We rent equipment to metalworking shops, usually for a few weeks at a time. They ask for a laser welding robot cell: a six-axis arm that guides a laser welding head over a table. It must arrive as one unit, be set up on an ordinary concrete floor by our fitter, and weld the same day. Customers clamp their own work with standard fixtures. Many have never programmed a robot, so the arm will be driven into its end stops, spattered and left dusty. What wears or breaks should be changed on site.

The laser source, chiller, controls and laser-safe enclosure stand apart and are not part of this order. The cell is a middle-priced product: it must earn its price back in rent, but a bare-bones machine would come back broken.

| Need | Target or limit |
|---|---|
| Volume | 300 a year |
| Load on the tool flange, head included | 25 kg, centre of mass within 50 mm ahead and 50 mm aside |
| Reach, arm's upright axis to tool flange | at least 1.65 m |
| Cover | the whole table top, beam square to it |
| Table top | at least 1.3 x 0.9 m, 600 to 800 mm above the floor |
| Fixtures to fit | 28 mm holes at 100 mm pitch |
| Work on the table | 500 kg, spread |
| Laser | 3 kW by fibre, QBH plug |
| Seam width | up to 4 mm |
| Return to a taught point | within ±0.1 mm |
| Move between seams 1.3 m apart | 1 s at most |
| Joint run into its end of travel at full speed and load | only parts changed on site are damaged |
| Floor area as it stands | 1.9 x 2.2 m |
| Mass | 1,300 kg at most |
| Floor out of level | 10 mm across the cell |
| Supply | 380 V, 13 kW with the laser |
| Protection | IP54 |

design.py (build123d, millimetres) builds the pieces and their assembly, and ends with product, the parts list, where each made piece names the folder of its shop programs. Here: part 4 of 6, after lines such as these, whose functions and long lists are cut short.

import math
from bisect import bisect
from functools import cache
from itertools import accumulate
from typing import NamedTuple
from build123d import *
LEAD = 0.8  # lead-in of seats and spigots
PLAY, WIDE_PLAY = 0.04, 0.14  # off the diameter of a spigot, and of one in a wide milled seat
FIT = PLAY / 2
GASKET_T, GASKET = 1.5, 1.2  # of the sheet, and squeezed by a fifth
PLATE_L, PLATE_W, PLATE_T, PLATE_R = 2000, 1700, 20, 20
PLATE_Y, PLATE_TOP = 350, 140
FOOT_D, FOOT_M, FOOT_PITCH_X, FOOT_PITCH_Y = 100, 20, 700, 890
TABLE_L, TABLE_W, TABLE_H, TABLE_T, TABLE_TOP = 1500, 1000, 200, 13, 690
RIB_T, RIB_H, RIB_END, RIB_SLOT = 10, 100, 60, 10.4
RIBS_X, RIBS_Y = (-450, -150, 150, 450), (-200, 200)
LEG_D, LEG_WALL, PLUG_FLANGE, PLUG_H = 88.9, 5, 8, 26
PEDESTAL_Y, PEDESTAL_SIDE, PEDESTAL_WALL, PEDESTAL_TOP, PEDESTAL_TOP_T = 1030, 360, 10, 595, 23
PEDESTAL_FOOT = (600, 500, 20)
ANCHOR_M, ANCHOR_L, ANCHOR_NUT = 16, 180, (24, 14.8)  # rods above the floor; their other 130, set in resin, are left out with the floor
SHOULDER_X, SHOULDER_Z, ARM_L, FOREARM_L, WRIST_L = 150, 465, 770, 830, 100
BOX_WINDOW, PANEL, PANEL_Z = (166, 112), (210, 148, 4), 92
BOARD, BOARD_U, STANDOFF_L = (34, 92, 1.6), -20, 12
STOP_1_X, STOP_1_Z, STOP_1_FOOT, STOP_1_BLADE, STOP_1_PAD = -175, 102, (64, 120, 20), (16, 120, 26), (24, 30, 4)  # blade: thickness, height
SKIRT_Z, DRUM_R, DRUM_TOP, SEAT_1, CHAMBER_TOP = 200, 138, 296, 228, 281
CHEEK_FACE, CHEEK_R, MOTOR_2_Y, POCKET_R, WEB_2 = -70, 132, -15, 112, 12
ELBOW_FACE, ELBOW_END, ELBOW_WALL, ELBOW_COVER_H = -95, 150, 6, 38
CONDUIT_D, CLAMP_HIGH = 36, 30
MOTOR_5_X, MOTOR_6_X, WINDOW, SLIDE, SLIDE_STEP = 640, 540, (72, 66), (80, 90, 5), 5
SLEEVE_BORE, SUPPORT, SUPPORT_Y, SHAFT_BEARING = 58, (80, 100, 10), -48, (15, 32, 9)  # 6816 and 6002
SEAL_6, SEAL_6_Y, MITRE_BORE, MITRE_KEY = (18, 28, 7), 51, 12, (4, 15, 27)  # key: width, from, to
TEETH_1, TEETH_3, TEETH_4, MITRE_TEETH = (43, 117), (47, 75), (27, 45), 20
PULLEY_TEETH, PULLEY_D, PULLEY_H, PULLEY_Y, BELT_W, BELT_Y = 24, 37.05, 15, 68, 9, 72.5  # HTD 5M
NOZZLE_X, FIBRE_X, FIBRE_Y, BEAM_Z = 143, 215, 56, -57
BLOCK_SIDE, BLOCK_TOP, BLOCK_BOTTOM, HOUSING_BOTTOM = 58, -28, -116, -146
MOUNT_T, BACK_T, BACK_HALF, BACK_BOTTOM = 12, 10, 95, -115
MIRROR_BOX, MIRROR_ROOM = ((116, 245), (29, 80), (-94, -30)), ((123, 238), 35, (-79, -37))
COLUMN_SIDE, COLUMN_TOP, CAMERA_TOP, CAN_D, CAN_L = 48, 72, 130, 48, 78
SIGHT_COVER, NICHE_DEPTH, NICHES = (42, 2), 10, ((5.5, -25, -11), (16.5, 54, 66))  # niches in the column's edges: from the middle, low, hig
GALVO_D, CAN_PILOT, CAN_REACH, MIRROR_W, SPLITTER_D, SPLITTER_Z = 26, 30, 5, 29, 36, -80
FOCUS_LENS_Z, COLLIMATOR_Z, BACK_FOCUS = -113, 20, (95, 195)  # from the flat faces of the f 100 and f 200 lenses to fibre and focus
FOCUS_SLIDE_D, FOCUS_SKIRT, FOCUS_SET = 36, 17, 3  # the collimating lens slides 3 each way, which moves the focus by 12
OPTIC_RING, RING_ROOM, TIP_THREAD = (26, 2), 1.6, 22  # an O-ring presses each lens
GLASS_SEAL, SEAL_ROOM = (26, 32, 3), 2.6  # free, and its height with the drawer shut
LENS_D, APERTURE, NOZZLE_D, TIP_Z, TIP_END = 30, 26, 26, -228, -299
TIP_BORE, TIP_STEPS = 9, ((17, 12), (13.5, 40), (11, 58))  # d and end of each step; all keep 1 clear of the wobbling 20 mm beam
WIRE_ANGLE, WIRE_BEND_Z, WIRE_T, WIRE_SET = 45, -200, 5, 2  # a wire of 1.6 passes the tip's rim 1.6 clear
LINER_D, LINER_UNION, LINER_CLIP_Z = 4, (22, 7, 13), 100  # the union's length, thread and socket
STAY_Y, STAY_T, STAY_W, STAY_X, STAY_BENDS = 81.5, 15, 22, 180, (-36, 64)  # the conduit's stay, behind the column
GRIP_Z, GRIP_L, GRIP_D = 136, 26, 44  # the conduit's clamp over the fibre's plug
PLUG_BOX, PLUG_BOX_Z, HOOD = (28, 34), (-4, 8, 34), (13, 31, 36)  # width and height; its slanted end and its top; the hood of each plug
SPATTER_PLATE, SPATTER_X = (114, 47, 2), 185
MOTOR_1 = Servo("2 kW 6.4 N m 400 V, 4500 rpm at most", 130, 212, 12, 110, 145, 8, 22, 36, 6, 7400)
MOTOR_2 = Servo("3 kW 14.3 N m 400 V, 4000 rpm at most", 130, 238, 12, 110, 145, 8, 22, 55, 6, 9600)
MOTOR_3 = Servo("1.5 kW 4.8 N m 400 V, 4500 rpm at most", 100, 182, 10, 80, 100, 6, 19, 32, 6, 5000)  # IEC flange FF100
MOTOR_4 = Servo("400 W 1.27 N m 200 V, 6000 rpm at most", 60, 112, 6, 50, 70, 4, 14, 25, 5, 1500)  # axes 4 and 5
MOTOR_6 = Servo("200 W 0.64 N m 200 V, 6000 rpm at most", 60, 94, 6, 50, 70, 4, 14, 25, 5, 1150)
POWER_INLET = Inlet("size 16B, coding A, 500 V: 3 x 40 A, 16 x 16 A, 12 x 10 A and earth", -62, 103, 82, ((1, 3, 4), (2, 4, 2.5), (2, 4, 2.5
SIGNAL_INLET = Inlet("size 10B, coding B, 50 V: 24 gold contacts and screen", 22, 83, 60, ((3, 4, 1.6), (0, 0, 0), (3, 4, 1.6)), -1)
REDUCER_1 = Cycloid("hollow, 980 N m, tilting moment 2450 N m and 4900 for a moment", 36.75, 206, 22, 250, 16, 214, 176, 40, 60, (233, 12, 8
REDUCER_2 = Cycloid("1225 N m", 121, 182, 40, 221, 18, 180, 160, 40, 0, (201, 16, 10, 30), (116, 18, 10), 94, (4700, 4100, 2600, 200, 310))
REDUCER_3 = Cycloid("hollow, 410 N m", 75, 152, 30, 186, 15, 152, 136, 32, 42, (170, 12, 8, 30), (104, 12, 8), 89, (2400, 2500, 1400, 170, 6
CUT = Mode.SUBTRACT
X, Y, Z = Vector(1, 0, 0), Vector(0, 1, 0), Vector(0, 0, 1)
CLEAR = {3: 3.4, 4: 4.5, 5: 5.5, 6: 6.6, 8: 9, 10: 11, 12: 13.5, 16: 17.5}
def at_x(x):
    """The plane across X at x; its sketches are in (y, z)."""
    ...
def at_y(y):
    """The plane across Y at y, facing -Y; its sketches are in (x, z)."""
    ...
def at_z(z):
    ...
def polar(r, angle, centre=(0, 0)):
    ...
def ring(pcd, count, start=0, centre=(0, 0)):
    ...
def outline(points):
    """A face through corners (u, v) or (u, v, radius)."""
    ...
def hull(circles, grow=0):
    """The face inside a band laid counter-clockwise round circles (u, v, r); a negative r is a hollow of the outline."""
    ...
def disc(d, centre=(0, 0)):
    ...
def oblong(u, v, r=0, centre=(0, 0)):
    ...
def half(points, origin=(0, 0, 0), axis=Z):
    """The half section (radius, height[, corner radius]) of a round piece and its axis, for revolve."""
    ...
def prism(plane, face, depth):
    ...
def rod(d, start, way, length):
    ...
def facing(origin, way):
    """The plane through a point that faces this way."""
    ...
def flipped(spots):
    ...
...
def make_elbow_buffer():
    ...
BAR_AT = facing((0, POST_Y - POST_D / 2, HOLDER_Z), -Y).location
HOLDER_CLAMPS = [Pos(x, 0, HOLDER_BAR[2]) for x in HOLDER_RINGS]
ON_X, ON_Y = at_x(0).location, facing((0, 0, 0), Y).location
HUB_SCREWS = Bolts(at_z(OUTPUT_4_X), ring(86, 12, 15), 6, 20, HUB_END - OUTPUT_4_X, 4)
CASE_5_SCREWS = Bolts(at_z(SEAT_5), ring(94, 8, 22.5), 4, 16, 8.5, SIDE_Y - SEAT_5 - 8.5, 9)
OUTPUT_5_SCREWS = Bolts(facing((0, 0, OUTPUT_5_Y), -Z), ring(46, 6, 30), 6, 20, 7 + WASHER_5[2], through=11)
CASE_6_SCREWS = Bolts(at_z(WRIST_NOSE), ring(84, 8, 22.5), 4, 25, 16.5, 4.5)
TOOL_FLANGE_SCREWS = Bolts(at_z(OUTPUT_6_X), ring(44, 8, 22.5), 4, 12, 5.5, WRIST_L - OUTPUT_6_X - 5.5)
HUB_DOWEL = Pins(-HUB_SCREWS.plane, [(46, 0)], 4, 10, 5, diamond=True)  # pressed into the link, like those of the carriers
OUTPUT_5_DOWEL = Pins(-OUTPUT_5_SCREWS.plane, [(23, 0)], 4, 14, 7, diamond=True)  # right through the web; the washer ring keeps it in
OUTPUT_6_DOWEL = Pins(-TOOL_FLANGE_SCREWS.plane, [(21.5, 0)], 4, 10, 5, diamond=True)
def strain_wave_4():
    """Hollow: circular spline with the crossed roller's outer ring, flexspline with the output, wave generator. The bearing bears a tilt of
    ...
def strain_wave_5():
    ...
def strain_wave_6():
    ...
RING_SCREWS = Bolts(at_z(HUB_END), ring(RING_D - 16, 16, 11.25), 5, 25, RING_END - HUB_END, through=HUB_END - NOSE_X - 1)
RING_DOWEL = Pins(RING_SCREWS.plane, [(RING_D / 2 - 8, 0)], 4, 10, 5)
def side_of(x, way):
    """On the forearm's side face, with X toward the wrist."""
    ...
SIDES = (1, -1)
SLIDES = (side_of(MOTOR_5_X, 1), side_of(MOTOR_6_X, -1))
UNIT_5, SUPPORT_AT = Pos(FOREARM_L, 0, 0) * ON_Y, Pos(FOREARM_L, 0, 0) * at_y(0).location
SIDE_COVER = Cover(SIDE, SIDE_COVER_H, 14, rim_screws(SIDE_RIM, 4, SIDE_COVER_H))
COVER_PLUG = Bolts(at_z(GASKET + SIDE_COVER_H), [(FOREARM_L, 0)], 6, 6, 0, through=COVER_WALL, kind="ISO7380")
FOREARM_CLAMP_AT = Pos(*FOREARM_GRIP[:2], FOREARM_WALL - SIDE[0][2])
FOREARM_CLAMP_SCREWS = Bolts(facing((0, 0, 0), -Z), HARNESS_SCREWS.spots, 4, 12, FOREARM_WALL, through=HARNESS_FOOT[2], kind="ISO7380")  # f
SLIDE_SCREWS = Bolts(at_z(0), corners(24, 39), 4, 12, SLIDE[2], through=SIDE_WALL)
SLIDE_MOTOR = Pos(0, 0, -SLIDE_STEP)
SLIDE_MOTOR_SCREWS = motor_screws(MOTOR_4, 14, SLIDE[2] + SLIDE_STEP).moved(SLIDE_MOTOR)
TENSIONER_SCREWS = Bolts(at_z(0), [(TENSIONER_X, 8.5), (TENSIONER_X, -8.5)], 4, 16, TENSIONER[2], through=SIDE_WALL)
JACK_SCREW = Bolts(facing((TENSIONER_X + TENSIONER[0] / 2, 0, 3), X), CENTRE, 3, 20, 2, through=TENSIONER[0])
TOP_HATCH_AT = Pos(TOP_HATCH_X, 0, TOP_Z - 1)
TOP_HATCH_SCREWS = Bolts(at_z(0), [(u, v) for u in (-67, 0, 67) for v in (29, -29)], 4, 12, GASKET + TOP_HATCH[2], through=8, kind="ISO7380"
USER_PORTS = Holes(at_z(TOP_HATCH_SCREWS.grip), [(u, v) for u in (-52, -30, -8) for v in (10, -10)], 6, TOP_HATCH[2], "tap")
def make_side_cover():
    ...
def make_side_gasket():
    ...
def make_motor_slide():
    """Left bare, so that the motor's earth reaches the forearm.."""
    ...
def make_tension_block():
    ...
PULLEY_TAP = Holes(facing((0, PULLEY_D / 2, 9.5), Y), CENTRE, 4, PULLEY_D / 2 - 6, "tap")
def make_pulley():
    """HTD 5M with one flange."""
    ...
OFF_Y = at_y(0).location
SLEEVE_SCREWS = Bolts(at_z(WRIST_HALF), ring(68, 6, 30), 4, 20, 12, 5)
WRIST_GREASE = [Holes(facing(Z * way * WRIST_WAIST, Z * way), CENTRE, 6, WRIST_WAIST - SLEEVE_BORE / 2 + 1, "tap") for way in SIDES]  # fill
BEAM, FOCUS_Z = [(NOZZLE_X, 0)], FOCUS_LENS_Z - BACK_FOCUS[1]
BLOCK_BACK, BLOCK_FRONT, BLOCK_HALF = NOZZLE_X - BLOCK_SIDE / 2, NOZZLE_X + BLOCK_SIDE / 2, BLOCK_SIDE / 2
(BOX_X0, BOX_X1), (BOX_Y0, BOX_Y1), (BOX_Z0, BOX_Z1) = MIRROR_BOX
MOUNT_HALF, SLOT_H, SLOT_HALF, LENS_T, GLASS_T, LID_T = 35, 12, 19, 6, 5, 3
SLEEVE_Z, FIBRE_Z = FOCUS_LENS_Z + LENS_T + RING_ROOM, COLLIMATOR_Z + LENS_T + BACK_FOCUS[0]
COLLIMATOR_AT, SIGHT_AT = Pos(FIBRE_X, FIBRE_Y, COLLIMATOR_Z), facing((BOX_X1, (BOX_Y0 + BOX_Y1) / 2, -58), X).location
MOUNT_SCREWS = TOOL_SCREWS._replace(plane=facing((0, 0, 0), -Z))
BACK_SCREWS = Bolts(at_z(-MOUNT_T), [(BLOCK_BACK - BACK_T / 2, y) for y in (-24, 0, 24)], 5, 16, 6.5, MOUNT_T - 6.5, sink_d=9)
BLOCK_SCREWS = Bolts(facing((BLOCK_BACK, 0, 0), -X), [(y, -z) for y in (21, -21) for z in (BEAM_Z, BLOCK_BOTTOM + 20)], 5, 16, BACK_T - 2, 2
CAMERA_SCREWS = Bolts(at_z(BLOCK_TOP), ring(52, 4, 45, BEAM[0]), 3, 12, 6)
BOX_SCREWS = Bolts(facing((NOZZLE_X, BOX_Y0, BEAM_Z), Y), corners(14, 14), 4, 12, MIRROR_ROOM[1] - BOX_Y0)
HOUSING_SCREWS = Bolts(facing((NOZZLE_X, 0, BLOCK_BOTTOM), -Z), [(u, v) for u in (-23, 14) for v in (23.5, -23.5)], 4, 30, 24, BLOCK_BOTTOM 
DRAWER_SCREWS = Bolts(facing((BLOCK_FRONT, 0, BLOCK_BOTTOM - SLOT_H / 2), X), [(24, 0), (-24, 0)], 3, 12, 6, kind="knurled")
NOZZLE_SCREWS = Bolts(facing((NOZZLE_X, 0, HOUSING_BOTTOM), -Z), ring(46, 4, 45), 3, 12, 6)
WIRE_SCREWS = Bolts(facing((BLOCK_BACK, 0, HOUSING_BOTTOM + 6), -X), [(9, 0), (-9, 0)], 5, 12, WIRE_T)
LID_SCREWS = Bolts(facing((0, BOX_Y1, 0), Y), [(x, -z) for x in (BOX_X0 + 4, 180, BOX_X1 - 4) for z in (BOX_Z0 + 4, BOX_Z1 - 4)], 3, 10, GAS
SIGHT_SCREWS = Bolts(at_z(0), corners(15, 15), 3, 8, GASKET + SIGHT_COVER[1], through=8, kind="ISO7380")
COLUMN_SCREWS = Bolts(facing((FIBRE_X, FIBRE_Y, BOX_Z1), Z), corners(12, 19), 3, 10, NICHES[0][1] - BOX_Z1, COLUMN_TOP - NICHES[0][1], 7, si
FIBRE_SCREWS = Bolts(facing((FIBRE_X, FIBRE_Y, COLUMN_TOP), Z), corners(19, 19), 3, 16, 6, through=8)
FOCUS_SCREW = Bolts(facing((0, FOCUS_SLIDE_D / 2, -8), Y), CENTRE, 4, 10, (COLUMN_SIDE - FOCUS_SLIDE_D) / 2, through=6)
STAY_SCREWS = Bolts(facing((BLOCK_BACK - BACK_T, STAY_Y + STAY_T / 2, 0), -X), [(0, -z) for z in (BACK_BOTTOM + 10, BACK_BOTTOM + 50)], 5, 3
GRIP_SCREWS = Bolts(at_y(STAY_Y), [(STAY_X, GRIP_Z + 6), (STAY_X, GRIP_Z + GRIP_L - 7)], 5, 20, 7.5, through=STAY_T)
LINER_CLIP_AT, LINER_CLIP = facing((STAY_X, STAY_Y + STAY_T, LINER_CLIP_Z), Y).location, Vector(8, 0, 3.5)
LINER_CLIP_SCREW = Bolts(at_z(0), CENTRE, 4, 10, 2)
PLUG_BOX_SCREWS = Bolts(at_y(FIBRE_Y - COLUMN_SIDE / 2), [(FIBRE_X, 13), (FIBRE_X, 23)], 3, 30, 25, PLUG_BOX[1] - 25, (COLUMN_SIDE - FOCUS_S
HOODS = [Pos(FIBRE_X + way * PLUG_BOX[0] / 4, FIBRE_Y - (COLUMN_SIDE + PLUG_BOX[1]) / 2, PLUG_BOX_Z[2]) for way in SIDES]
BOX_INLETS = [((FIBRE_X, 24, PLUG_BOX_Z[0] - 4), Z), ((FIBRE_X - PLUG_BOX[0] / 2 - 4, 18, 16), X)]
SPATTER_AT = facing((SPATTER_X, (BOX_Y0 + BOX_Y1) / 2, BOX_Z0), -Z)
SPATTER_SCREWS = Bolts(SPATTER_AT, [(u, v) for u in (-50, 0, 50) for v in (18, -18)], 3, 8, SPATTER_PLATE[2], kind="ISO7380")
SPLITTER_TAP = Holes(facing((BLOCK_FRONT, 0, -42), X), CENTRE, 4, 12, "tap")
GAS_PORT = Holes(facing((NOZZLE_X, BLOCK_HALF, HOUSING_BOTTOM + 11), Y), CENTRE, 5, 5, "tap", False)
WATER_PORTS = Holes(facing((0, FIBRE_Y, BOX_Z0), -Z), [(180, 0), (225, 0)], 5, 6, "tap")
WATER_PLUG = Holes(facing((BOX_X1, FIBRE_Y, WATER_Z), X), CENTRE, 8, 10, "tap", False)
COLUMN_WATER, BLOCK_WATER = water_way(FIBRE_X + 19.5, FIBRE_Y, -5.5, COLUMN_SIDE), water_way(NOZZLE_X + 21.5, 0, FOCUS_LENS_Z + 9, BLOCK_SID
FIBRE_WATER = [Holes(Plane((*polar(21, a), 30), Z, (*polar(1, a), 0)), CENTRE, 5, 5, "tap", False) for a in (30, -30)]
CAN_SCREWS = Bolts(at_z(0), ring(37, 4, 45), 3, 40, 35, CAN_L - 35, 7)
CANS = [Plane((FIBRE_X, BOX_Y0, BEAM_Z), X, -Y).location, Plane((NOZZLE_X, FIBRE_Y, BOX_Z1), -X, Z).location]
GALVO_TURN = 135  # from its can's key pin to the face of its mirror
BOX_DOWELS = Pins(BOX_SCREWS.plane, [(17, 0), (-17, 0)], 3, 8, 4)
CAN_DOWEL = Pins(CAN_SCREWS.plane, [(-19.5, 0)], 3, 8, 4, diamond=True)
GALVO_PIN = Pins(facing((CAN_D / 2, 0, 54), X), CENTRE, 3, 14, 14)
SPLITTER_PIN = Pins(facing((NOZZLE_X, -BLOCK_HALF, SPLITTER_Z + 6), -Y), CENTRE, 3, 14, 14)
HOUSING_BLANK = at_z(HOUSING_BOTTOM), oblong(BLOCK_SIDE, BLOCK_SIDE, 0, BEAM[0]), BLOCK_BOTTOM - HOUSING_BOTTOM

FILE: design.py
SLOT_PLAN = outline([(BLOCK_FRONT + 14, SLOT_HALF + 16), (BLOCK_FRONT - 2, SLOT_HALF), (NOZZLE_X - SLOT_HALF, SLOT_HALF, SLOT_HALF - 1), (NOZZLE_X - SLOT_HALF, -SLOT_HALF, SLOT_HALF - 1), (BLOCK_FRONT - 2, -SLOT_HALF), (BLOCK_FRONT + 14, -SLOT_HALF - 16)])
HOUSING_CUTS = [
    Pocket(at_z(BLOCK_BOTTOM - SLOT_H), SLOT_PLAN, SLOT_H),
    Bore(facing((NOZZLE_X, 0, BLOCK_BOTTOM - SLOT_H), -Z), APERTURE, BLOCK_BOTTOM - SLOT_H - HOUSING_BOTTOM, 0, BLOCK_BOTTOM - SLOT_H - HOUSING_BOTTOM),
    HOUSING_SCREWS.clear, DRAWER_SCREWS.taps, NOZZLE_SCREWS.taps, WIRE_SCREWS.taps, GAS_PORT, GAS_PORT._replace(d=2.5, depth=BLOCK_HALF - 8, kind="drill", through=True),
]


def make_drawer_housing():
    return milled(*HOUSING_BLANK, HOUSING_CUTS)


def drawer_plan():
    a = SLOT_HALF - 0.1
    side = [(BLOCK_FRONT + 6, BLOCK_HALF - 1, 2), (BLOCK_FRONT, BLOCK_HALF - 1), (BLOCK_FRONT, a, 2.5), (NOZZLE_X - a, a, SLOT_HALF - 1)]
    return outline([*side, *flipped(side[::-1])])


GLASS_Z = BLOCK_BOTTOM - SEAL_ROOM - GLASS_T
DRAWER_BLANK = at_z(BLOCK_BOTTOM - SLOT_H), drawer_plan(), SLOT_H - 0.2
DRAWER_CUTS = [
    Bore(facing((NOZZLE_X, 0, GLASS_Z + GLASS_T), Z), GLASS_SEAL[1], SEAL_ROOM - 0.2, 0, SEAL_ROOM - 0.2),
    Bore(facing((NOZZLE_X, 0, GLASS_Z), Z), LENS_D + 0.1, GLASS_T),
    Holes(at_z(GLASS_Z), BEAM, APERTURE, GLASS_Z - BLOCK_BOTTOM + SLOT_H), DRAWER_SCREWS.clear,
]


def make_glass_drawer():
    """The seal ring is pressed into its counterbore over the glass, and goes in and out with it."""
    return milled(*DRAWER_BLANK, DRAWER_CUTS)


def box_outline(r=0):
    return oblong(BOX_X1 - BOX_X0, BOX_Z1 - BOX_Z0, r, ((BOX_X0 + BOX_X1) / 2, -(BOX_Z0 + BOX_Z1) / 2))


def mirror_room():
    (x0, x1), floor, (z0, z1) = MIRROR_ROOM
    return Pocket(facing((0, floor, 0), Y), oblong(x1 - x0, z1 - z0, 6.5, ((x0 + x1) / 2, -(z0 + z1) / 2)), BOX_Y1 - floor)


LID_HOLES = LID_SCREWS._replace(plane=at_z(0)).clear
BOX_BLANK = facing((0, BOX_Y0, 0), Y), box_outline(), BOX_Y1 - BOX_Y0
BOX_CUTS = [
    mirror_room(),
    Holes(BOX_SCREWS.clear.plane, CENTRE, APERTURE, BOX_SCREWS.grip), Holes(COLUMN_SCREWS.plane, CENTRE, APERTURE, 7),
    *[Bore(turned(at_z(-7.5), place), CAN_PILOT, 7.5, 0, 7.5) for place in CANS], *[CAN_SCREWS.moved(place).taps for place in CANS],
    Holes(Plane(SIGHT_AT), CENTRE, APERTURE, 7), SIGHT_SCREWS.moved(SIGHT_AT).taps, BOX_DOWELS.slip(BOX_SCREWS.grip), *[CAN_DOWEL.moved(place).press() for place in CANS],
    BOX_SCREWS.clear, LID_SCREWS.taps, COLUMN_SCREWS.taps, WATER_PLUG, WATER_PLUG._replace(d=6.75, depth=70, kind="drill"), SPATTER_SCREWS.taps, WATER_PORTS,
]


def make_mirror_box():
    """Cooled by a drilled passage in its floor."""
    return milled(*BOX_BLANK, BOX_CUTS)


def make_spatter_plate():
    """Shields the underside of the mirror box, which faces the weld."""
    with BuildPart() as plate:
        extrude(SPATTER_AT * oblong(*SPATTER_PLATE[:2], 4), SPATTER_PLATE[2])
        machine(SPATTER_SCREWS.clear, Holes(WATER_PORTS.plane.offset(SPATTER_PLATE[2]), WATER_PORTS.spots, 11, SPATTER_PLATE[2]))
    return plate.part


def make_box_lid():
    return milled(at_z(GASKET), box_outline(2), LID_T, [LID_HOLES])


def make_lid_gasket():
    return milled(at_z(0), box_outline(2) - mirror_room().face, GASKET_T, [LID_HOLES])


def make_sight_cover():
    """Over the opening through which the first mirror is inspected."""
    return milled(at_z(GASKET), oblong(SIGHT_COVER[0], SIGHT_COVER[0], 4), SIGHT_COVER[1], [SIGHT_SCREWS.clear])


def make_sight_gasket():
    return milled(at_z(0), oblong(SIGHT_COVER[0], SIGHT_COVER[0], 4) - disc(APERTURE + 2), GASKET_T, [SIGHT_SCREWS.clear])


def niches(way):
    """In the column's edges, from its side that faces this way along Y."""
    plane, edge = facing((FIBRE_X, FIBRE_Y + way * (COLUMN_SIDE / 2 - NICHE_DEPTH), 0), Y * way), COLUMN_SIDE / 2 + 4
    return [Pocket(plane, oblong(edge - start, high - low, 3.2, (side * (edge + start) / 2, -way * (low + high) / 2)), NICHE_DEPTH) for start, low, high in NICHES for side in SIDES]


FOCUS_SLOT = Pocket(turned(FOCUS_SCREW.plane.offset(-1), COLLIMATOR_AT), hull([(0, way * FOCUS_SET, CLEAR[FOCUS_SCREW.m] / 2) for way in SIDES]), FOCUS_SCREW.grip + 1)
FOCUS_FLOOR = COLLIMATOR_Z - FOCUS_SKIRT - FOCUS_SET - 1
COLUMN_BLANK = at_y(FIBRE_Y + COLUMN_SIDE / 2), oblong(COLUMN_SIDE, COLUMN_TOP - BOX_Z1, 0, (FIBRE_X, (COLUMN_TOP + BOX_Z1) / 2)), COLUMN_SIDE
COLUMN_CUTS = [
    Bore(facing((FIBRE_X, FIBRE_Y, FOCUS_FLOOR), Z), FOCUS_SLIDE_D, COLUMN_TOP - FOCUS_FLOOR, 0, COLUMN_TOP - FOCUS_FLOOR),
    Holes(facing((FIBRE_X, FIBRE_Y, BOX_Z1), -Z), CENTRE, APERTURE, FOCUS_FLOOR - BOX_Z1 + 1),
    COLUMN_SCREWS.clear, FIBRE_SCREWS.taps, PLUG_BOX_SCREWS.taps, FOCUS_SLOT, *niches(1), *niches(-1), *COLUMN_WATER,
]


def make_collimator_body():
    """Cooled by a drilled passage under the lens."""
    return milled(*COLUMN_BLANK, COLUMN_CUTS)


FOCUS_TAP = Holes(at_z(19), CENTRE, 32, 9, "tap", False)
FOCUS_TOP, (FOCUS_CORE, FOCUS_CORE_L) = FOCUS_TAP.plane.origin.Z, FOCUS_TAP.drill
FOCUS_SLIDE = broken([
    (12.5, -FOCUS_SKIRT), (FOCUS_SLIDE_D / 2 - FIT, -FOCUS_SKIRT, True), (FOCUS_SLIDE_D / 2 - FIT, FOCUS_TOP, True),
    (FOCUS_CORE / 2, FOCUS_TOP), (FOCUS_CORE / 2, FOCUS_TOP - FOCUS_CORE_L), (LENS_D / 2 + 0.05, FOCUS_TOP - FOCUS_CORE_L - 1), (LENS_D / 2 + 0.05, 0), (12.5, 0)])
RING_NOSE, LENS_RING_L = 4, 10
LENS_RING = broken([(12.5, 0), (LENS_D / 2, 0, True), (LENS_D / 2, RING_NOSE - 1), (FOCUS_TAP.d / 2, RING_NOSE), (FOCUS_TAP.d / 2, LENS_RING_L, True), (12.5, LENS_RING_L)], 0.3)
SPANNER_HOLES = Holes(at_z(LENS_RING_L), ring(27.6, 2), 1.5, 2.5, through=False)
LENS_SLEEVE = broken([(APERTURE / 2, 0), (LENS_D / 2, 0, True), (LENS_D / 2, SPLITTER_Z - SLEEVE_Z, True), (APERTURE / 2, SPLITTER_Z - SLEEVE_Z)], 0.3)
CAN = broken([(GALVO_D / 2, -CAN_REACH, True), (CAN_PILOT / 2 - FIT, -CAN_REACH, True), (CAN_PILOT / 2 - FIT, 0), (CAN_D / 2, 0, True), (CAN_D / 2, CAN_L, True), (4, CAN_L), (4, 60), (GALVO_D / 2, 60)])
CAN_TAP = Holes(facing((CAN_D / 2, 0, 30), X), CENTRE, 4, 12, "tap")
CAMERA_TUBE = broken([(8, -4), (SPLITTER_D / 2 - FIT, -4, True), (SPLITTER_D / 2 - FIT, 0), (BLOCK_HALF, 0), (BLOCK_HALF, 6, True), (22, 6), (22, 25 - BLOCK_TOP, True), (18, 25 - BLOCK_TOP), (12, CAMERA_TOP - BLOCK_TOP), (8, CAMERA_TOP - BLOCK_TOP)], LEAD)
CAMERA_HOLES = CAMERA_SCREWS.moved(Pos(-NOZZLE_X, 0, -BLOCK_TOP)).clear
CAMERA_TAP = Holes(facing((-14.5, 0, 90 - BLOCK_TOP), -X), CENTRE, 4, 7.5, "tap")
NOZZLE_L = HOUSING_BOTTOM - TIP_Z
TIP_L, TIP_REACH, TIP_RELIEF = TIP_Z - TIP_END, 21, 3
NOZZLE_TAP = Holes(at_z(NOZZLE_L), CENTRE, TIP_THREAD, TIP_REACH + 3, "tap", False)
NOZZLE_CORE = NOZZLE_TAP.drill[0] / 2
NOZZLE_TUBE = broken([
    (11.5, -3), (APERTURE / 2 - FIT, -3, True), (APERTURE / 2 - FIT, 0), (28, 0), (28, 6, True), (19, 6), (19, 12, True), (NOZZLE_D / 2 + 4, 12), (NOZZLE_D / 2 + 1, 44), (NOZZLE_D / 2 + 1, 47, True),
    (NOZZLE_D / 2, 47), (NOZZLE_D / 2, NOZZLE_L, True), (NOZZLE_CORE, NOZZLE_L), (NOZZLE_CORE, 40), (11.5, 40)], 0.5)
NOZZLE_HOLES = NOZZLE_SCREWS._replace(plane=at_z(0)).clear
NOZZLE_TIP = broken([
    (TIP_BORE / 2, -TIP_REACH), (TIP_THREAD / 2, -TIP_REACH, True), (TIP_THREAD / 2, -TIP_RELIEF), (9.9, -TIP_RELIEF), (9.9, 0), (NOZZLE_D / 2, 0, True), (NOZZLE_D / 2, 12), (TIP_BORE / 2 + 1, TIP_L), (TIP_BORE / 2, TIP_L)], LEAD)
TIP_DRILLS = [Holes(facing((0, 0, -TIP_REACH), -Z), CENTRE, d, TIP_REACH + end, through=False) for d, end in TIP_STEPS]


def make_focus_slide():
    """The collimating lens's cell. Its screw draws it against the column's wall, wherever it is set.."""
    return turned_piece(FOCUS_SLIDE, FOCUS_TAP, FOCUS_SCREW.taps)


def make_lens_ring():
    return turned_piece(LENS_RING, SPANNER_HOLES)


def make_lens_sleeve():
    return turned_piece(LENS_SLEEVE)


def make_galvo_can():
    return turned_piece(CAN, CAN_TAP, CAN_SCREWS.clear, CAN_DOWEL.slip(), GALVO_PIN.press(12))


def make_camera_tube():
    return turned_piece(CAMERA_TUBE, CAMERA_HOLES, CAMERA_TAP)


def make_nozzle_tube():
    return turned_piece(NOZZLE_TUBE, NOZZLE_HOLES, NOZZLE_TAP)


def make_nozzle_tip():
    return turned_piece(NOZZLE_TIP, *TIP_DRILLS)


WIRE_WAY = Vector(-math.sin(math.radians(WIRE_ANGLE)), 0, math.cos(math.radians(WIRE_ANGLE)))
WIRE_AT = Plane((NOZZLE_X, 0, FOCUS_Z), Y.cross(WIRE_WAY), WIRE_WAY).location  # the wire is aimed at the focus
WIRE_SEAT = (Vector(BLOCK_BACK, 0, WIRE_BEND_Z) - Vector(NOZZLE_X, 0, FOCUS_Z)).dot(WIRE_WAY)
WIRE_LEG, WIRE_HALF, WIRE_TOP = 66, 19, HOUSING_BOTTOM + 14
GUIDE_THREAD, GUIDE_END = 89, 116
WIRE_GUIDE = broken([(1, 20), (1.6, 20), (3, 34), (3, GUIDE_END, True), (1, GUIDE_END)])
GUIDE_MOUTH, UNION_Z = 3.2, GUIDE_END - LINER_UNION[1]  # a countersink leads the wire in
UNION_TAP = Holes(facing((0, 0, 0), -Z), CENTRE, 6, LINER_UNION[1], "tap")


def slot(m, centre, angle):
    """For a screw that can be set to each side."""
    return hull([(*polar(WIRE_SET, a, centre), CLEAR[m] / 2) for a in (angle, angle + 180)])


def make_wire_bracket():
    """The wire is aimed across the seam by the upper slots, and along it by the lower one."""
    t, heel = WIRE_T, (BLOCK_BACK, WIRE_BEND_Z)
    knee = (BLOCK_BACK - t, WIRE_BEND_Z + t * math.tan(math.radians(45 - WIRE_ANGLE / 2)))
    toe = polar(WIRE_LEG, 180 + WIRE_ANGLE, heel)
    with BuildPart() as bracket:
        extrude(at_y(WIRE_HALF) * outline([(BLOCK_BACK, WIRE_TOP), (BLOCK_BACK - t, WIRE_TOP), (*knee, t), polar(t, 90 + WIRE_ANGLE, toe), toe, (*heel, 2 * t)]), 2 * WIRE_HALF)
        machine(*[Pocket(WIRE_SCREWS.plane, slot(WIRE_SCREWS.m, p, 0), t) for p in WIRE_SCREWS.spots])
        machine(Pocket(turned(at_z(WIRE_SEAT), WIRE_AT), slot(6, (0, 0), 0), t))
    return bracket.part


def make_wire_guide():
    """From tube 6 x 2, with an M6 thread at its upper end."""
    with BuildPart() as guide:
        revolve(*half(WIRE_GUIDE))
        revolve(*half([(0, GUIDE_END), (GUIDE_MOUTH / 2, GUIDE_END), (0, GUIDE_END - GUIDE_MOUTH / 2)]), mode=CUT)
    return guide.part


def liner_union():
    """Screwed on to the guide."""
    length, thread, socket_l = LINER_UNION
    with BuildPart() as body:
        extrude(outline(ring(10 / math.cos(math.pi / 6), 6)), thread + 2)
        revolve(*half([(0, thread + 2), (4.8, thread + 2), (4.8, length - 3), (3.2, length - 3), (3.2, length - 1), (4.8, length - 1), (4.8, length), (0, length)]))
        add([rod(UNION_TAP.d, (0, 0, 0), Z, thread), rod(2.5, (0, 0, 0), Z, length), rod(LINER_D + 0.1, (0, 0, length), -Z, socket_l)], mode=CUT)
    return body.part


def liner_clip():
    """A P-clip on the stay's outer face."""
    with BuildPart() as body:
        extrude(oblong(14, 9, 2, (1.5, 0)), LINER_CLIP_SCREW.grip)
        add(rod(LINER_D + 3, (LINER_CLIP.X, -4.5, LINER_CLIP.Z), Y, 9))
        add(rod(LINER_D, (LINER_CLIP.X, -4.5, LINER_CLIP.Z), Y, 9), mode=CUT)
        machine(LINER_CLIP_SCREW.clear)
    return body.part


def stay_plan():
    """In (x, z): its foot behind the back plate, then over the mirror box and up behind the column."""
    rear, (low, high), top = BLOCK_BACK - BACK_T, STAY_BENDS, GRIP_Z + GRIP_L
    return outline([(rear - STAY_W, BACK_BOTTOM, 4), (rear, BACK_BOTTOM), (rear, low, 20), (STAY_X + STAY_W / 2, high, 40), (STAY_X + STAY_W / 2, top, 4),
                    (STAY_X - STAY_W / 2, top, 4), (STAY_X - STAY_W / 2, high + 12, 20), (rear - STAY_W, low + 12, 40)])


STAY_HOLES = [STAY_SCREWS.clear, GRIP_SCREWS.taps, LINER_CLIP_SCREW.moved(LINER_CLIP_AT).taps]


def make_conduit_stay():
    """Takes the conduit's weight, whip and twist to the back plate, past the fibre's plug and the optics.."""
    with BuildPart() as stay:
        extrude(at_y(STAY_Y + STAY_T) * stay_plan(), STAY_T)
        machine(*STAY_HOLES)
    return stay.part


def head_clamp():
    """It grips the conduit's end; the fibre goes on slack to its plug."""
    tail = GRIP_SCREWS.grip
    with BuildPart() as body:
        with BuildSketch(at_z(GRIP_Z)):
            add([disc(GRIP_D, (FIBRE_X, FIBRE_Y)), oblong(FIBRE_X - STAY_X + 7, tail, 2, ((FIBRE_X + STAY_X - 7) / 2, STAY_Y - tail / 2))])
            add(disc(CONDUIT_D, (FIBRE_X, FIBRE_Y)), mode=CUT)
        extrude(amount=GRIP_L)
        machine(GRIP_SCREWS.clear)
    return body.part


def plug_box():
    """The leads of both galvanometers end on its two sockets."""
    (wide, high), (low, knee, top), face = PLUG_BOX, PLUG_BOX_Z, FIBRE_Y - COLUMN_SIDE / 2
    with BuildPart() as body:
        extrude(at_x(FIBRE_X - wide / 2) * outline([(face, low), (face, top), (face - high, top, 2), (face - high, knee, 2), (face - high / 2, low, 2)]), wide)
        add([rod(8, at, way, 5) for at, way in BOX_INLETS])
        machine(PLUG_BOX_SCREWS.clear, *[Pocket(turned(at_z(-6), place), oblong(8, 17, 2), 6) for place in HOODS])
    return body.part


def hooded_plug():
    """D-sub 9, with its two jack screws."""
    thick, wide, long = HOOD
    with BuildPart() as body:
        extrude(at_x(-thick / 2) * outline([(wide / 2, 0), (wide / 2, 9), (9, 13), (9, long, 3), (-9, long, 3), (-9, 13), (-wide / 2, 9), (-wide / 2, 0)]), thick)
        extrude(oblong(8.1, 17.1, 2), -5.5)
        add([rod(5, (0, way * 12.5, 9), Z, 16) for way in SIDES])
    return body.part


def lens():
    with BuildPart() as body:
        revolve(*half([(0, 0), (LENS_D / 2, 0), (LENS_D / 2, LENS_T), (11.5, LENS_T), (5, LENS_T + 1, 40), (0, LENS_T + 1)]))
    return body.part


def pin_slot(pin, radius, low, high):
    """For the tip of a key pin, on the +X side of a round body."""
    return prism(at_z(low), oblong(8, pin.d + 0.02, 0, (radius + 4 - 0.2, 0)), high - low)


def splitter():
    """A dichroic plate at 45 degrees in its cell; the beam enters on +Y."""
    high, middle = BLOCK_TOP - 4 - SPLITTER_Z, BEAM_Z - SPLITTER_Z
    with BuildPart() as body:
        extrude(facing((0, 0, middle), (Z - Y).normalized()) * oblong(40, 46), 3)
        add(rod(30, (0, 0, 0), Z, high), mode=Mode.INTERSECT)
        with BuildPart():
            revolve(*half([(APERTURE / 2, 0), (SPLITTER_D / 2 - FIT, 0), (SPLITTER_D / 2 - FIT, high), (APERTURE / 2, high)]))
            add(rod(APERTURE - 1, (0, 0, middle), Y, 20), mode=CUT)
        add(pin_slot(SPLITTER_PIN, BLOCK_HALF - SPLITTER_PIN.length, 0, 8).rotate(Axis.Z, -90), mode=CUT)
    return body.part


def galvo_stator():
    with BuildPart() as body:
        revolve(*half([(2.6, -4), (GALVO_D / 2 - FIT, -4), (GALVO_D / 2 - FIT, 60), (0, 60), (0, 41), (2.6, 41)]))
        add(pin_slot(GALVO_PIN, CAN_D / 2 - GALVO_PIN.length, 52, 60).rotate(Axis.Z, -GALVO_TURN), mode=CUT)
    return body.part


def galvo_rotor():
    """With its mirror, which faces +X."""
    with BuildPart() as body:
        revolve(*half([(0, -16), (4, -16), (4, -7), (2.5, -7), (2.5, 40), (0, 40)]))
        extrude(at_x(-2.5) * oblong(MIRROR_W, 26, 7, (0, BOX_Y0 - FIBRE_Y)), 2.5)
    return body.part


def fibre_socket():
    """QBH receptacle with the fibre's plug in it, and the two ports of its water jacket. The fibre ends in the focal plane of the collimating lens."""
    spigot = FOCUS_SLIDE_D / 2 - FIT
    with BuildPart() as body:
        extrude(oblong(COLUMN_SIDE, COLUMN_SIDE, 3), 6)
        revolve(*half([(0, -4), (spigot - 0.5, -4), (spigot, -3.5), (spigot, 18), (21, 20), (21, 40), (19, 42), (19, 52), (21, 53), (21, CAMERA_TOP - COLUMN_TOP, 1), (0, CAMERA_TOP - COLUMN_TOP)]))
        add([rod(APERTURE, (0, 0, -4), Z, FIBRE_Z - COLUMN_TOP + 4), *[rod(2, (*p, 43), Z, 8.5) for p in ring(38.6, 36)]], mode=CUT)
        machine(FIBRE_SCREWS._replace(plane=at_z(0)).clear, *FIBRE_WATER)
    return body.part


def can_grommet():
    return turned_piece([(2.1, -10), (4.2, -10), (4.2, 0), (6, 0), (6, 2), (2.1, 2)])


def plug(m, reach, head, high):
    return turned_piece([(0, -reach), (m / 2, -reach), (m / 2, 0), (head / 2, 0), (head / 2, high, high / 2), (0, high)])


# ---------------------------------------------------------------- places of the drive trains and the screws

OVER = Rot(180, 0, 0)
HERE = Pos()
MOTORS = {1: MOTOR_1, 2: MOTOR_2, 3: MOTOR_3, 4: MOTOR_4, 5: MOTOR_4, 6: MOTOR_6}
REDUCERS = {1: REDUCER_1, 2: REDUCER_2, 3: REDUCER_3}
STATOR_AT = {1: ROBOT * MOTOR_1_AT, 2: ROBOT * MOTOR_2_AT, 3: ELBOW * MOTOR_3_AT, 4: ELBOW * MOTOR_4_AT, 5: ELBOW * SLIDES[0] * SLIDE_MOTOR, 6: ELBOW * SLIDES[1] * SLIDE_MOTOR * Rot(0, 0, 180)}
ROTOR_AT = {k: place * Rot(0, 0, turn) for (k, place), turn in zip(STATOR_AT.items(), (-90, -90, 90, 180, 0, 180))}
UNIT_AT = {1: ROBOT * UNIT_1, 2: ROBOT * UNIT_2, 3: ELBOW * UNIT_3, 4: ELBOW * ON_X, 5: ELBOW * UNIT_5, 6: WRIST * ON_X}
CARRIER_AT = {1: UNIT_AT[1], 2: ARM * at_y(CHEEK_FACE).location, 3: ARM * facing((0, ELBOW_FACE, ARM_L), -Y).location}
CARRIER_WEBS = {1: CARRIER_1_SCREWS.grip, 2: CARRIER_2_SCREWS.grip, 3: CARRIER_3_SCREWS.grip}
PINION_AT = {k: ROTOR_AT[k] * Pos(0, 0, MOTORS[k].reach) * OVER for k in (1, 3, 4)}
WHEEL_AT = {**{k: UNIT_AT[k] * wheel_screws(REDUCERS[k]).plane.location for k in (1, 3)}, 4: UNIT_AT[4] * Pos(0, 0, WHEEL_4_X)}
SHAFT_AT = WRIST * OFF_Y
INPUT_6_AT = UNIT_AT[6] * Rot(0, 0, 180 / MITRE_TEETH)
PULLEYS = [ROTOR_AT[5] * Pos(0, 0, MOTOR_4.reach) * OVER, UNIT_AT[5] * Pos(0, 0, PULLEY_Y), ROTOR_AT[6] * Pos(0, 0, MOTOR_6.reach) * OVER, SHAFT_AT * Pos(0, 0, PULLEY_Y)]
BELT_SPANS = (FOREARM_L - MOTOR_5_X, FOREARM_L - MOTOR_6_X)
PANEL_PLACE = ROBOT * PANEL_AT
SIDE_PLACES = [ELBOW * side_of(0, way) for way in SIDES]
SLIDE_PLACES = [ELBOW * place for place in SLIDES]
CLAMP_PLACES = [ARM * ARM_CLAMP_AT, *[ELBOW * BAR_AT * place for place in HOLDER_CLAMPS]]


def set_screw(m, length, radius, z):
    """Its tip bears on the +Y side of a shaft."""
    return Bolts(facing((0, radius, z), Y), CENTRE, m, length, length, kind="ISO4026")


def gear_screw(size, length):
    return set_screw(size.set_screw, length, size.bore / 2, size.width + size.hub_l / 2)


def screw_plug(holes, length):
    return Bolts(holes.plane, holes.spots, holes.d, length, 0, kind="ISO4026")


# Screws are set with thread-locker, and with thread sealant where their hole goes through into a grease room or the inside;
# those that set a belt, the wire or the optics, or hold the drawer, are left dry.
# name: the body it is on, the joint, and each place of the joint
SCREWS = {
    "Pedestal bolt": ("ground", PEDESTAL_BOLTS, PEDESTAL_AT),
    "Leg bolt": ("ground", LEG_BOLTS, HERE),
    "Table bolt": ("ground", TABLE_BOLTS, HERE),
    "Base bolt": ("ground", BASE_BOLTS, ROBOT),
    "Base flange screw": ("ground", FLANGE_SCREWS, ROBOT),
    "Carrier 1 screw": ("ground", CARRIER_1_SCREWS, ROBOT),
    "Connector plate screw": ("ground", PANEL_SCREWS, PANEL_PLACE),
    "Socket screw": ("ground", SOCKET_SCREWS, PANEL_PLACE),
    "Battery screw": ("ground", BATTERY_SCREWS, PANEL_PLACE),
    "Board screw": ("ground", BOARD_SCREWS, PANEL_PLACE * BOARD_AT),
    "Turret stop screw": ("ground", STOP_1_SCREWS, ROBOT * STOP_1_AT),
    "Earth screw": ("ground", EARTH_SCREW, ROBOT),
    "Base plug": ("ground", screw_plug(BASE_PLUG, 6), ROBOT),
    "Grease outlet plug": ("ground", screw_plug(OUTLET_PORT, 8), ROBOT),
    "Case 1 screw": ("turret", CASE_1_SCREWS, ROBOT),
    "Case 2 screw": ("turret", CASE_2_SCREWS, ROBOT),

    "Motor 1 screw": ("turret", MOTOR_1_SCREWS, ROBOT),
    "Motor 2 screw": ("turret", MOTOR_2_SCREWS, ROBOT),
    "Turret grease plug": ("turret", screw_plug(GREASE_1._replace(plane=at_z(CHAMBER_TOP + 9), spots=flipped(GREASE_1.spots)), 8), ROBOT),
    "Gland plate screw": ("turret", GLAND_SCREWS, ROBOT * GLAND_PLACE),
    "Cheek grease plug": ("turret", screw_plug(GREASE_2, 8), ROBOT),
    "Duct clamp screw": ("turret", HARNESS_SCREWS, ROBOT * DUCT_CLAMP_AT),
    "Zero plate screw": ("turret", ZERO_SCREWS, ROBOT * ZERO_AT),
    "Duct screw": ("turret", DUCT_SCREWS, ROBOT),
    "Duct cover screw": ("turret", DUCT_COVER.screws, ROBOT * DUCT_COVER_AT),
    "Wheel 1 screw": ("input 1", wheel_screws(REDUCER_1), UNIT_AT[1]),
    "Pinion 1 screw": ("rotor 1", gear_screw(PINION_1, 8), PINION_AT[1]),
    "Input 2 screw": ("rotor 2", INPUT_2_SCREW, ROTOR_AT[2]),
    "Carrier 2 screw": ("lower arm", CARRIER_2_SCREWS, ARM),
    "Carrier 3 screw": ("lower arm", CARRIER_3_SCREWS, ARM),
    "Shoulder grease plug": ("lower arm", screw_plug(ARM_GREASE[0], 8), ARM),
    "Arm grease plug": ("lower arm", screw_plug(ARM_GREASE[1], 8), ARM),
    "Cap screw": ("lower arm", CAP_SCREWS, ARM * CAP_AT),
    "Arm hatch screw": ("lower arm", HATCH_SCREWS, ARM * HATCH_AT),
    "Harness clamp screw": ("lower arm", ARM_HARNESS_SCREWS, ARM * HARNESS_AT),
    "Arm earth screw": ("lower arm", ARM_EARTH_SCREW, ARM),
    "Arm clamp screw": ("lower arm", CLAMP_SCREWS, CLAMP_PLACES[0]),
    "Case 3 screw": ("elbow", CASE_3_SCREWS, ELBOW),
    "Case 4 screw": ("elbow", CASE_4_SCREWS, ELBOW),
    "Motor 3 screw": ("elbow", MOTOR_3_SCREWS, ELBOW),
    "Motor 4 screw": ("elbow", MOTOR_4_SCREWS, ELBOW),
    "Gear case screw": ("elbow", GEAR_CASE_SCREWS, ELBOW),
    "Case grease plug": ("elbow", screw_plug(CASE_GREASE, 6), ELBOW),
    "Access plug": ("elbow", screw_plug(ACCESS_TAPS.moved(Pos(1.5, 0, 0)), 12), ELBOW),
    "Elbow clamp screw": ("elbow", HARNESS_SCREWS, ELBOW * ELBOW_CLAMP_AT),
    "Elbow grease plug": ("elbow", screw_plug(ELBOW_GREASE, 8), ELBOW),
    "Stop block screw": ("elbow", STOP_SCREWS, ELBOW * STOP_AT),
    "Elbow cover screw": ("elbow", ELBOW_COVER.screws, ELBOW * ELBOW_COVER_AT),
    "Holder screw": ("elbow", HOLDER_SCREWS, ELBOW * HOLDER_AT),
    "Holder clamp screw": ("elbow", CLAMP_SCREWS, *CLAMP_PLACES[1:]),
    "Wheel 3 screw": ("input 3", wheel_screws(REDUCER_3), UNIT_AT[3]),
    "Pinion 3 screw": ("rotor 3", gear_screw(PINION_3, 6), PINION_AT[3]),
    "Wheel 4 screw": ("input 4", gear_screw(WHEEL_4, 6), WHEEL_AT[4]),
    "Pinion 4 screw": ("rotor 4", gear_screw(PINION_4, 6), PINION_AT[4]),
    "Hub screw": ("forearm", HUB_SCREWS, UNIT_AT[4]),
    "Ring screw": ("forearm", RING_SCREWS, UNIT_AT[4]),
    "Case 5 screw": ("forearm", CASE_5_SCREWS, UNIT_AT[5]),
    **{f"{name} {k} screw": ("forearm", joint, place) for k, place in zip((5, 6), SLIDE_PLACES) for name, joint in (("Motor", SLIDE_MOTOR_SCREWS), ("Slide", SLIDE_SCREWS), ("Tensioner", TENSIONER_SCREWS), ("Jack", JACK_SCREW))},
    "Left cover screw": ("forearm", SIDE_COVER.screws, SIDE_PLACES[0]),
    "Right cover screw": ("forearm", SIDE_COVER.screws, SIDE_PLACES[1]),
    "Cover plug": ("forearm", COVER_PLUG, *SIDE_PLACES),
    "Forearm clamp screw": ("forearm", FOREARM_CLAMP_SCREWS, ELBOW * FOREARM_CLAMP_AT),
    "Top hatch screw": ("forearm", TOP_HATCH_SCREWS, ELBOW * TOP_HATCH_AT),
    **{f"Pulley {k + 1} screw": (body, set_screw(4, 8, MOTOR_4.shaft / 2, PULLEY_TAP.plane.origin.Z), PULLEYS[k]) for k, body in enumerate(("rotor 5", "input 5", "rotor 6", "cross shaft"))},
    **{f"Mitre {k + 1} screw": (body, set_screw(4, 5, MITRE_BORE / 2 - 0.01, MITRE_TAP.plane.origin.Z), place) for k, (body, place) in enumerate((("cross shaft", SHAFT_AT), ("input 6", INPUT_6_AT)))},
    "Output 5 screw": ("wrist", OUTPUT_5_SCREWS, WRIST * ON_Y),
    "Sleeve screw": ("wrist", SLEEVE_SCREWS, SHAFT_AT),
    "Wrist grease plug": ("wrist", screw_plug(WRIST_GREASE[0], 6), WRIST, WRIST * OVER),
    "Case 6 screw": ("wrist", CASE_6_SCREWS, UNIT_AT[6]),
    "Tool flange screw": ("head", TOOL_FLANGE_SCREWS, UNIT_AT[6]),
    "Mount screw": ("head", MOUNT_SCREWS, HEAD),
    "Back plate screw": ("head", BACK_SCREWS, HEAD),
    "Focus block screw": ("head", BLOCK_SCREWS, HEAD),
    "Camera tube screw": ("head", CAMERA_SCREWS, HEAD),
    "Camera screw": ("head", Bolts(facing((NOZZLE_X - 8, 0, CAMERA_TAP.plane.origin.Z + BLOCK_TOP), -X), CENTRE, 4, 6, 6, kind="ISO4026"), HEAD),
    "Splitter screw": ("head", Bolts(SPLITTER_TAP.plane.offset(SPLITTER_D / 2 - FIT - BLOCK_HALF), CENTRE, 4, 10, 10, kind="ISO4026"), HEAD),
    "Mirror box screw": ("head", BOX_SCREWS, HEAD),
    "Lid screw": ("head", LID_SCREWS, HEAD),
    "Sight cover screw": ("head", SIGHT_SCREWS, HEAD * SIGHT_AT),
    "Water plug": ("head", screw_plug(WATER_PLUG, 8), HEAD),
    **{f"Galvo {k + 1} screw": ("head", Bolts(facing((GALVO_D / 2 - FIT, 0, CAN_TAP.plane.origin.Z), X), CENTRE, 4, 10, 10, kind="ISO4026"), HEAD * place) for k, place in enumerate(CANS)},
    **{f"Can {k + 1} screw": ("head", CAN_SCREWS, HEAD * place) for k, place in enumerate(CANS)},
    "Collimator screw": ("head", COLUMN_SCREWS, HEAD),
    "Focus screw": ("head", FOCUS_SCREW, HEAD * COLLIMATOR_AT),
    "Fibre socket screw": ("head", FIBRE_SCREWS, HEAD),
    "Housing screw": ("head", HOUSING_SCREWS, HEAD),
    "Drawer screw": ("head", DRAWER_SCREWS, HEAD),
    "Nozzle screw": ("head", NOZZLE_SCREWS, HEAD),
    "Wire bracket screw": ("head", WIRE_SCREWS, HEAD),
    "Stay screw": ("head", STAY_SCREWS, HEAD),
    "Head clamp screw": ("head", GRIP_SCREWS, HEAD),
    "Liner clip screw": ("head", LINER_CLIP_SCREW, HEAD * LINER_CLIP_AT),
    "Plug box screw": ("head", PLUG_BOX_SCREWS, HEAD),
    "Spatter plate screw": ("head", SPATTER_SCREWS, HEAD),
}


def dowel_pair(name, body, joint, *seat):
    """A round dowel locates and a diamond pin clocks, so that both go in however their distance scatters."""
    return {f"{name} dowel": (body, joint._replace(spots=joint.spots[:1]), *seat), f"{name} diamond pin": (body, joint._replace(spots=joint.spots[1:], diamond=True), *seat)}


# name: the body it is on, the joint, its place, and the piece that it is pressed into
PINS = {
    "Carrier 1 dowel": ("ground", CARRIER_1_DOWEL, ROBOT, "Base flange-1"),
    **dowel_pair("Duct", "turret", DUCT_DOWELS, ROBOT, "Turret-1"),
    **{f"Carrier {k} dowel": ("lower arm", pin, ARM, "Lower arm-1") for k, pin in zip((2, 3), CARRIER_DOWELS)},
    "Hub dowel": ("forearm", HUB_DOWEL, UNIT_AT[4], "Forearm hub-1"),
    "Ring dowel": ("forearm", RING_DOWEL, UNIT_AT[4], "Forearm hub-1"),
    "Output 5 dowel": ("wrist", OUTPUT_5_DOWEL, WRIST * ON_Y, "Wrist body-1"),
    "Output 6 dowel": ("head", OUTPUT_6_DOWEL, UNIT_AT[6], "Tool flange-1"),
    **dowel_pair("Box", "head", BOX_DOWELS, HEAD, "Focus block-1"),
    "Splitter pin": ("head", SPLITTER_PIN, HEAD, "Focus block-1"),
    **{f"Can {k + 1} dowel": ("head", CAN_DOWEL, HEAD * place, "Mirror box-1") for k, place in enumerate(CANS)},
    **{f"Galvo {k + 1} pin": ("head", GALVO_PIN, HEAD * place, f"Galvo can-{k + 1}") for k, place in enumerate(CANS)},
}


def screws(name):
    _, joint, *places = SCREWS[name]
    return [place * seat * screw(joint.kind, joint.m, joint.length) for place in places for seat in joint.seats]


def dowel(d, length):
    return turned_piece([(0, 0), (0.4 * d, 0), (d / 2, 0.1 * d), (d / 2, length - 0.1 * d), (0.4 * d, length), (0, length)])


def pins(name):
    _, joint, place, _ = PINS[name]
    turn, pin = (Rot(0, 0, 90), diamond_pin(joint.d, joint.length, PLAY)) if joint.diamond else (HERE, dowel(joint.d, joint.length))
    return [place * seat * turn * pin for seat in joint.seats]


def diamond_pin(d, length, play=0):
    """Its lower half is a press fit, p6, and its upper half is relieved along Y, toward the other dowel or the pilot. play: off the head's diameter.."""
    with BuildPart() as pin:
        add([dowel(d, length), rod(1.003 * d, (0, 0, 1), Z, length / 2 - 1)])
        extrude(at_z(length / 2) * (disc(2 * d) - (disc(d - play) & outline([(0.7 * d, 0), (0, 0.4 * d), (-0.7 * d, 0), (0, -0.4 * d)]))), length / 2, mode=CUT)
    return pin.part


def shaft_key(size):
    with BuildPart() as key:
        add(key_on(*size))
    return key.part


def main_bearings(k):
    back, _, top, _ = reducer_levels(REDUCERS[k])
    bearing = reducer_bearing(REDUCERS[k], 0)
    return [UNIT_AT[k] * Pos(0, 0, z) * bearing for z in (back, top)]


def spot(frame, *at):
    return [round(v, 3) for v in (frame * Pos(*at)).position]


def toward(frame, way):
    return [round(v, 6) for v in (frame * Pos(Vector(way).normalized())).position - frame.position]


if __name__ == "__main__":
    foot, foot_nut, pedestal_wall = make_levelling_foot(), nut(FOOT_M, 30, 10), make_pedestal_wall()
    anchor, anchor_nut = turned_piece(broken([(0, 0), (ANCHOR_M / 2, 0), (ANCHOR_M / 2, ANCHOR_L, True), (0, ANCHOR_L)], 1)), nut(ANCHOR_M, *ANCHOR_NUT)
    leg_tube, leg_plug, corner_pad = make_leg_tube(), make_leg_plug(), make_corner_pad()
    long_apron, short_apron, long_rib, cross_rib = make_long_apron(), make_short_apron(), make_long_rib(), make_cross_rib()
    standoff, clamp, buffer = bush(3, 4.2, STANDOFF_L), conduit_clamp(CONDUIT_D), make_elbow_buffer()
    (case_4, output_4, input_4), (case_5, output_5, input_5), (case_6, output_6, input_6) = strain_wave_4(), strain_wave_5(), strain_wave_6()
    slide, tension_block, pulley, mitre = make_motor_slide(), make_tension_block(), make_pulley(), mitre_gear()
    side_gasket, side_cover, port_plug = make_side_gasket(), make_side_cover(), plug(USER_PORTS.d, 4, 11, 2)
    inner_ring, outer_ring = bush(SHAFT_BEARING[0], 20.4, SHAFT_BEARING[2]), bush(21, *SHAFT_BEARING[1:], 0.3)
    optic_ring, grommet, hood = o_ring(*OPTIC_RING), can_grommet(), hooded_plug()
    turret_buffer, wedge, lug = make_turret_buffer(), make_shoulder_buffer(), earth_lug()
    can, galvo_case, galvo_mirror, fitting, guide_nut = make_galvo_can(), galvo_stator(), galvo_rotor(), push_in_fitting(), nut(6, 10, 5.2)

    assembly = Compound(children=[
        make_base_plate(),  # Base plate-1
        *[Pos(*p) * foot for p in FEET],  # Levelling foot
        *[Pos(*p, PLATE_TOP - PLATE_T - 10) * foot_nut for p in FEET],  # Foot nut
        PEDESTAL_AT * make_pedestal_foot(),  # Pedestal foot-1
        *[Pos(0, PEDESTAL_Y) * Rot(0, 0, 90 * k) * facing((0, PEDESTAL_WALL - PEDESTAL_SIDE / 2, PLATE_TOP + PEDESTAL_FOOT[2]), -Y).location * pedestal_wall for k in range(4)],  # Pedestal wall
        ROBOT * make_pedestal_top(),  # Pedestal top-1
        ROBOT * Pos(*DOWELS[0], -12) * dowel(8, 24),  # Base dowel-1
        ROBOT * Pos(*DOWELS[1], -12) * diamond_pin(8, 24),  # Diamond pin-1
        *[Pos(*p, PLATE_TOP + PLUG_FLANGE) * leg_tube for p in LEGS],  # Leg tube
        *[Pos(*p, z) * turn * leg_plug for z, turn in ((PLATE_TOP, HERE), (TABLE_UNDER, OVER)) for p in LEGS],  # Leg plug
        Pos(0, 0, TABLE_TOP - TABLE_T) * make_table_top(),  # Table top-1
        *[Rot(0, 0, a) * facing((0, -INNER_W / 2, TABLE_UNDER), -Y).location * long_apron for a in (0, 180)],  # Long apron
        *[Rot(0, 0, a) * facing((0, -INNER_L / 2, TABLE_UNDER), -Y).location * short_apron for a in (90, 270)],  # Short apron
        *[facing((0, y + RIB_T / 2, TABLE_TOP - TABLE_T), -Y).location * long_rib for y in RIBS_Y],  # Long rib
        *[Plane((x - RIB_T / 2, 0, TABLE_TOP - TABLE_T), Y, X).location * cross_rib for x in RIBS_X],  # Cross rib
        *[Pos(*p, TABLE_UNDER) * Rot(0, 0, 90 * k) * corner_pad for k, p in enumerate(LEGS)],  # Corner pad
        *screws("Pedestal bolt"),  # Pedestal bolt
        *[Pos(x, PEDESTAL_Y + y) * anchor for x, y in ANCHOR_HOLES.spots],  # Anchor rod
        *[PEDESTAL_AT * Pos(*p, z) * anchor_nut for z in (-PLATE_T - ANCHOR_NUT[1], PEDESTAL_FOOT[2]) for p in ANCHOR_HOLES.spots],  # Anchor nut
        *screws("Leg bolt"),  # Leg bolt
        *screws("Table bolt"),  # Table bolt
        *screws("Base bolt"),  # Base bolt
        ROBOT * make_base(),  # Base-1
        ROBOT * make_base_flange(),  # Base flange-1
        ROBOT * Pos(0, 0, CARRIER_1_Z - 9) * lip_seal(*SEAL_1),  # Seal 1-1
        PANEL_PLACE * make_connector_gasket(),  # Connector gasket-1
        PANEL_PLACE * make_connector_plate(),  # Connector plate-1
        PANEL_PLACE * Pos(POWER_INLET.u, 0, GASKET + PANEL[2]) * socket(POWER_INLET),  # Harness socket-1
        PANEL_PLACE * Pos(SIGNAL_INLET.u, 0, GASKET + PANEL[2]) * socket(SIGNAL_INLET),  # Encoder socket-1
        *[PANEL_PLACE * Pos(*p, GASKET + PANEL[2]) * OVER * standoff for p in STANDOFF_SPOTS],  # Standoff
        PANEL_PLACE * BOARD_AT * make_battery_board(),  # Battery board-1
        PANEL_PLACE * BATTERY_SCREWS.plane.location * battery_pack(),  # Battery pack-1
        *screws("Base flange screw"),  # Base flange screw
        *screws("Carrier 1 screw"),  # Carrier 1 screw
        *screws("Connector plate screw"),  # Connector plate screw
        *screws("Socket screw"),  # Socket screw
        *screws("Battery screw"),  # Battery screw
        *screws("Board screw"),  # Board screw
        ROBOT * STOP_1_AT * make_turret_stop(),  # Turret stop-1
        *[ROBOT * STOP_1_AT * facing(((STOP_1_FOOT[0] - STOP_1_BLADE[2]) / 2, way * STOP_1_BLADE[0] / 2, STOP_1_BLADE[1] - 2 - STOP_1_PAD[1] / 2), Y * way).location * turret_buffer for way in SIDES],  # Turret buffer
        *screws("Turret stop screw"),  # Turret stop screw
        *pins("Carrier 1 dowel"),  # Carrier 1 dowel
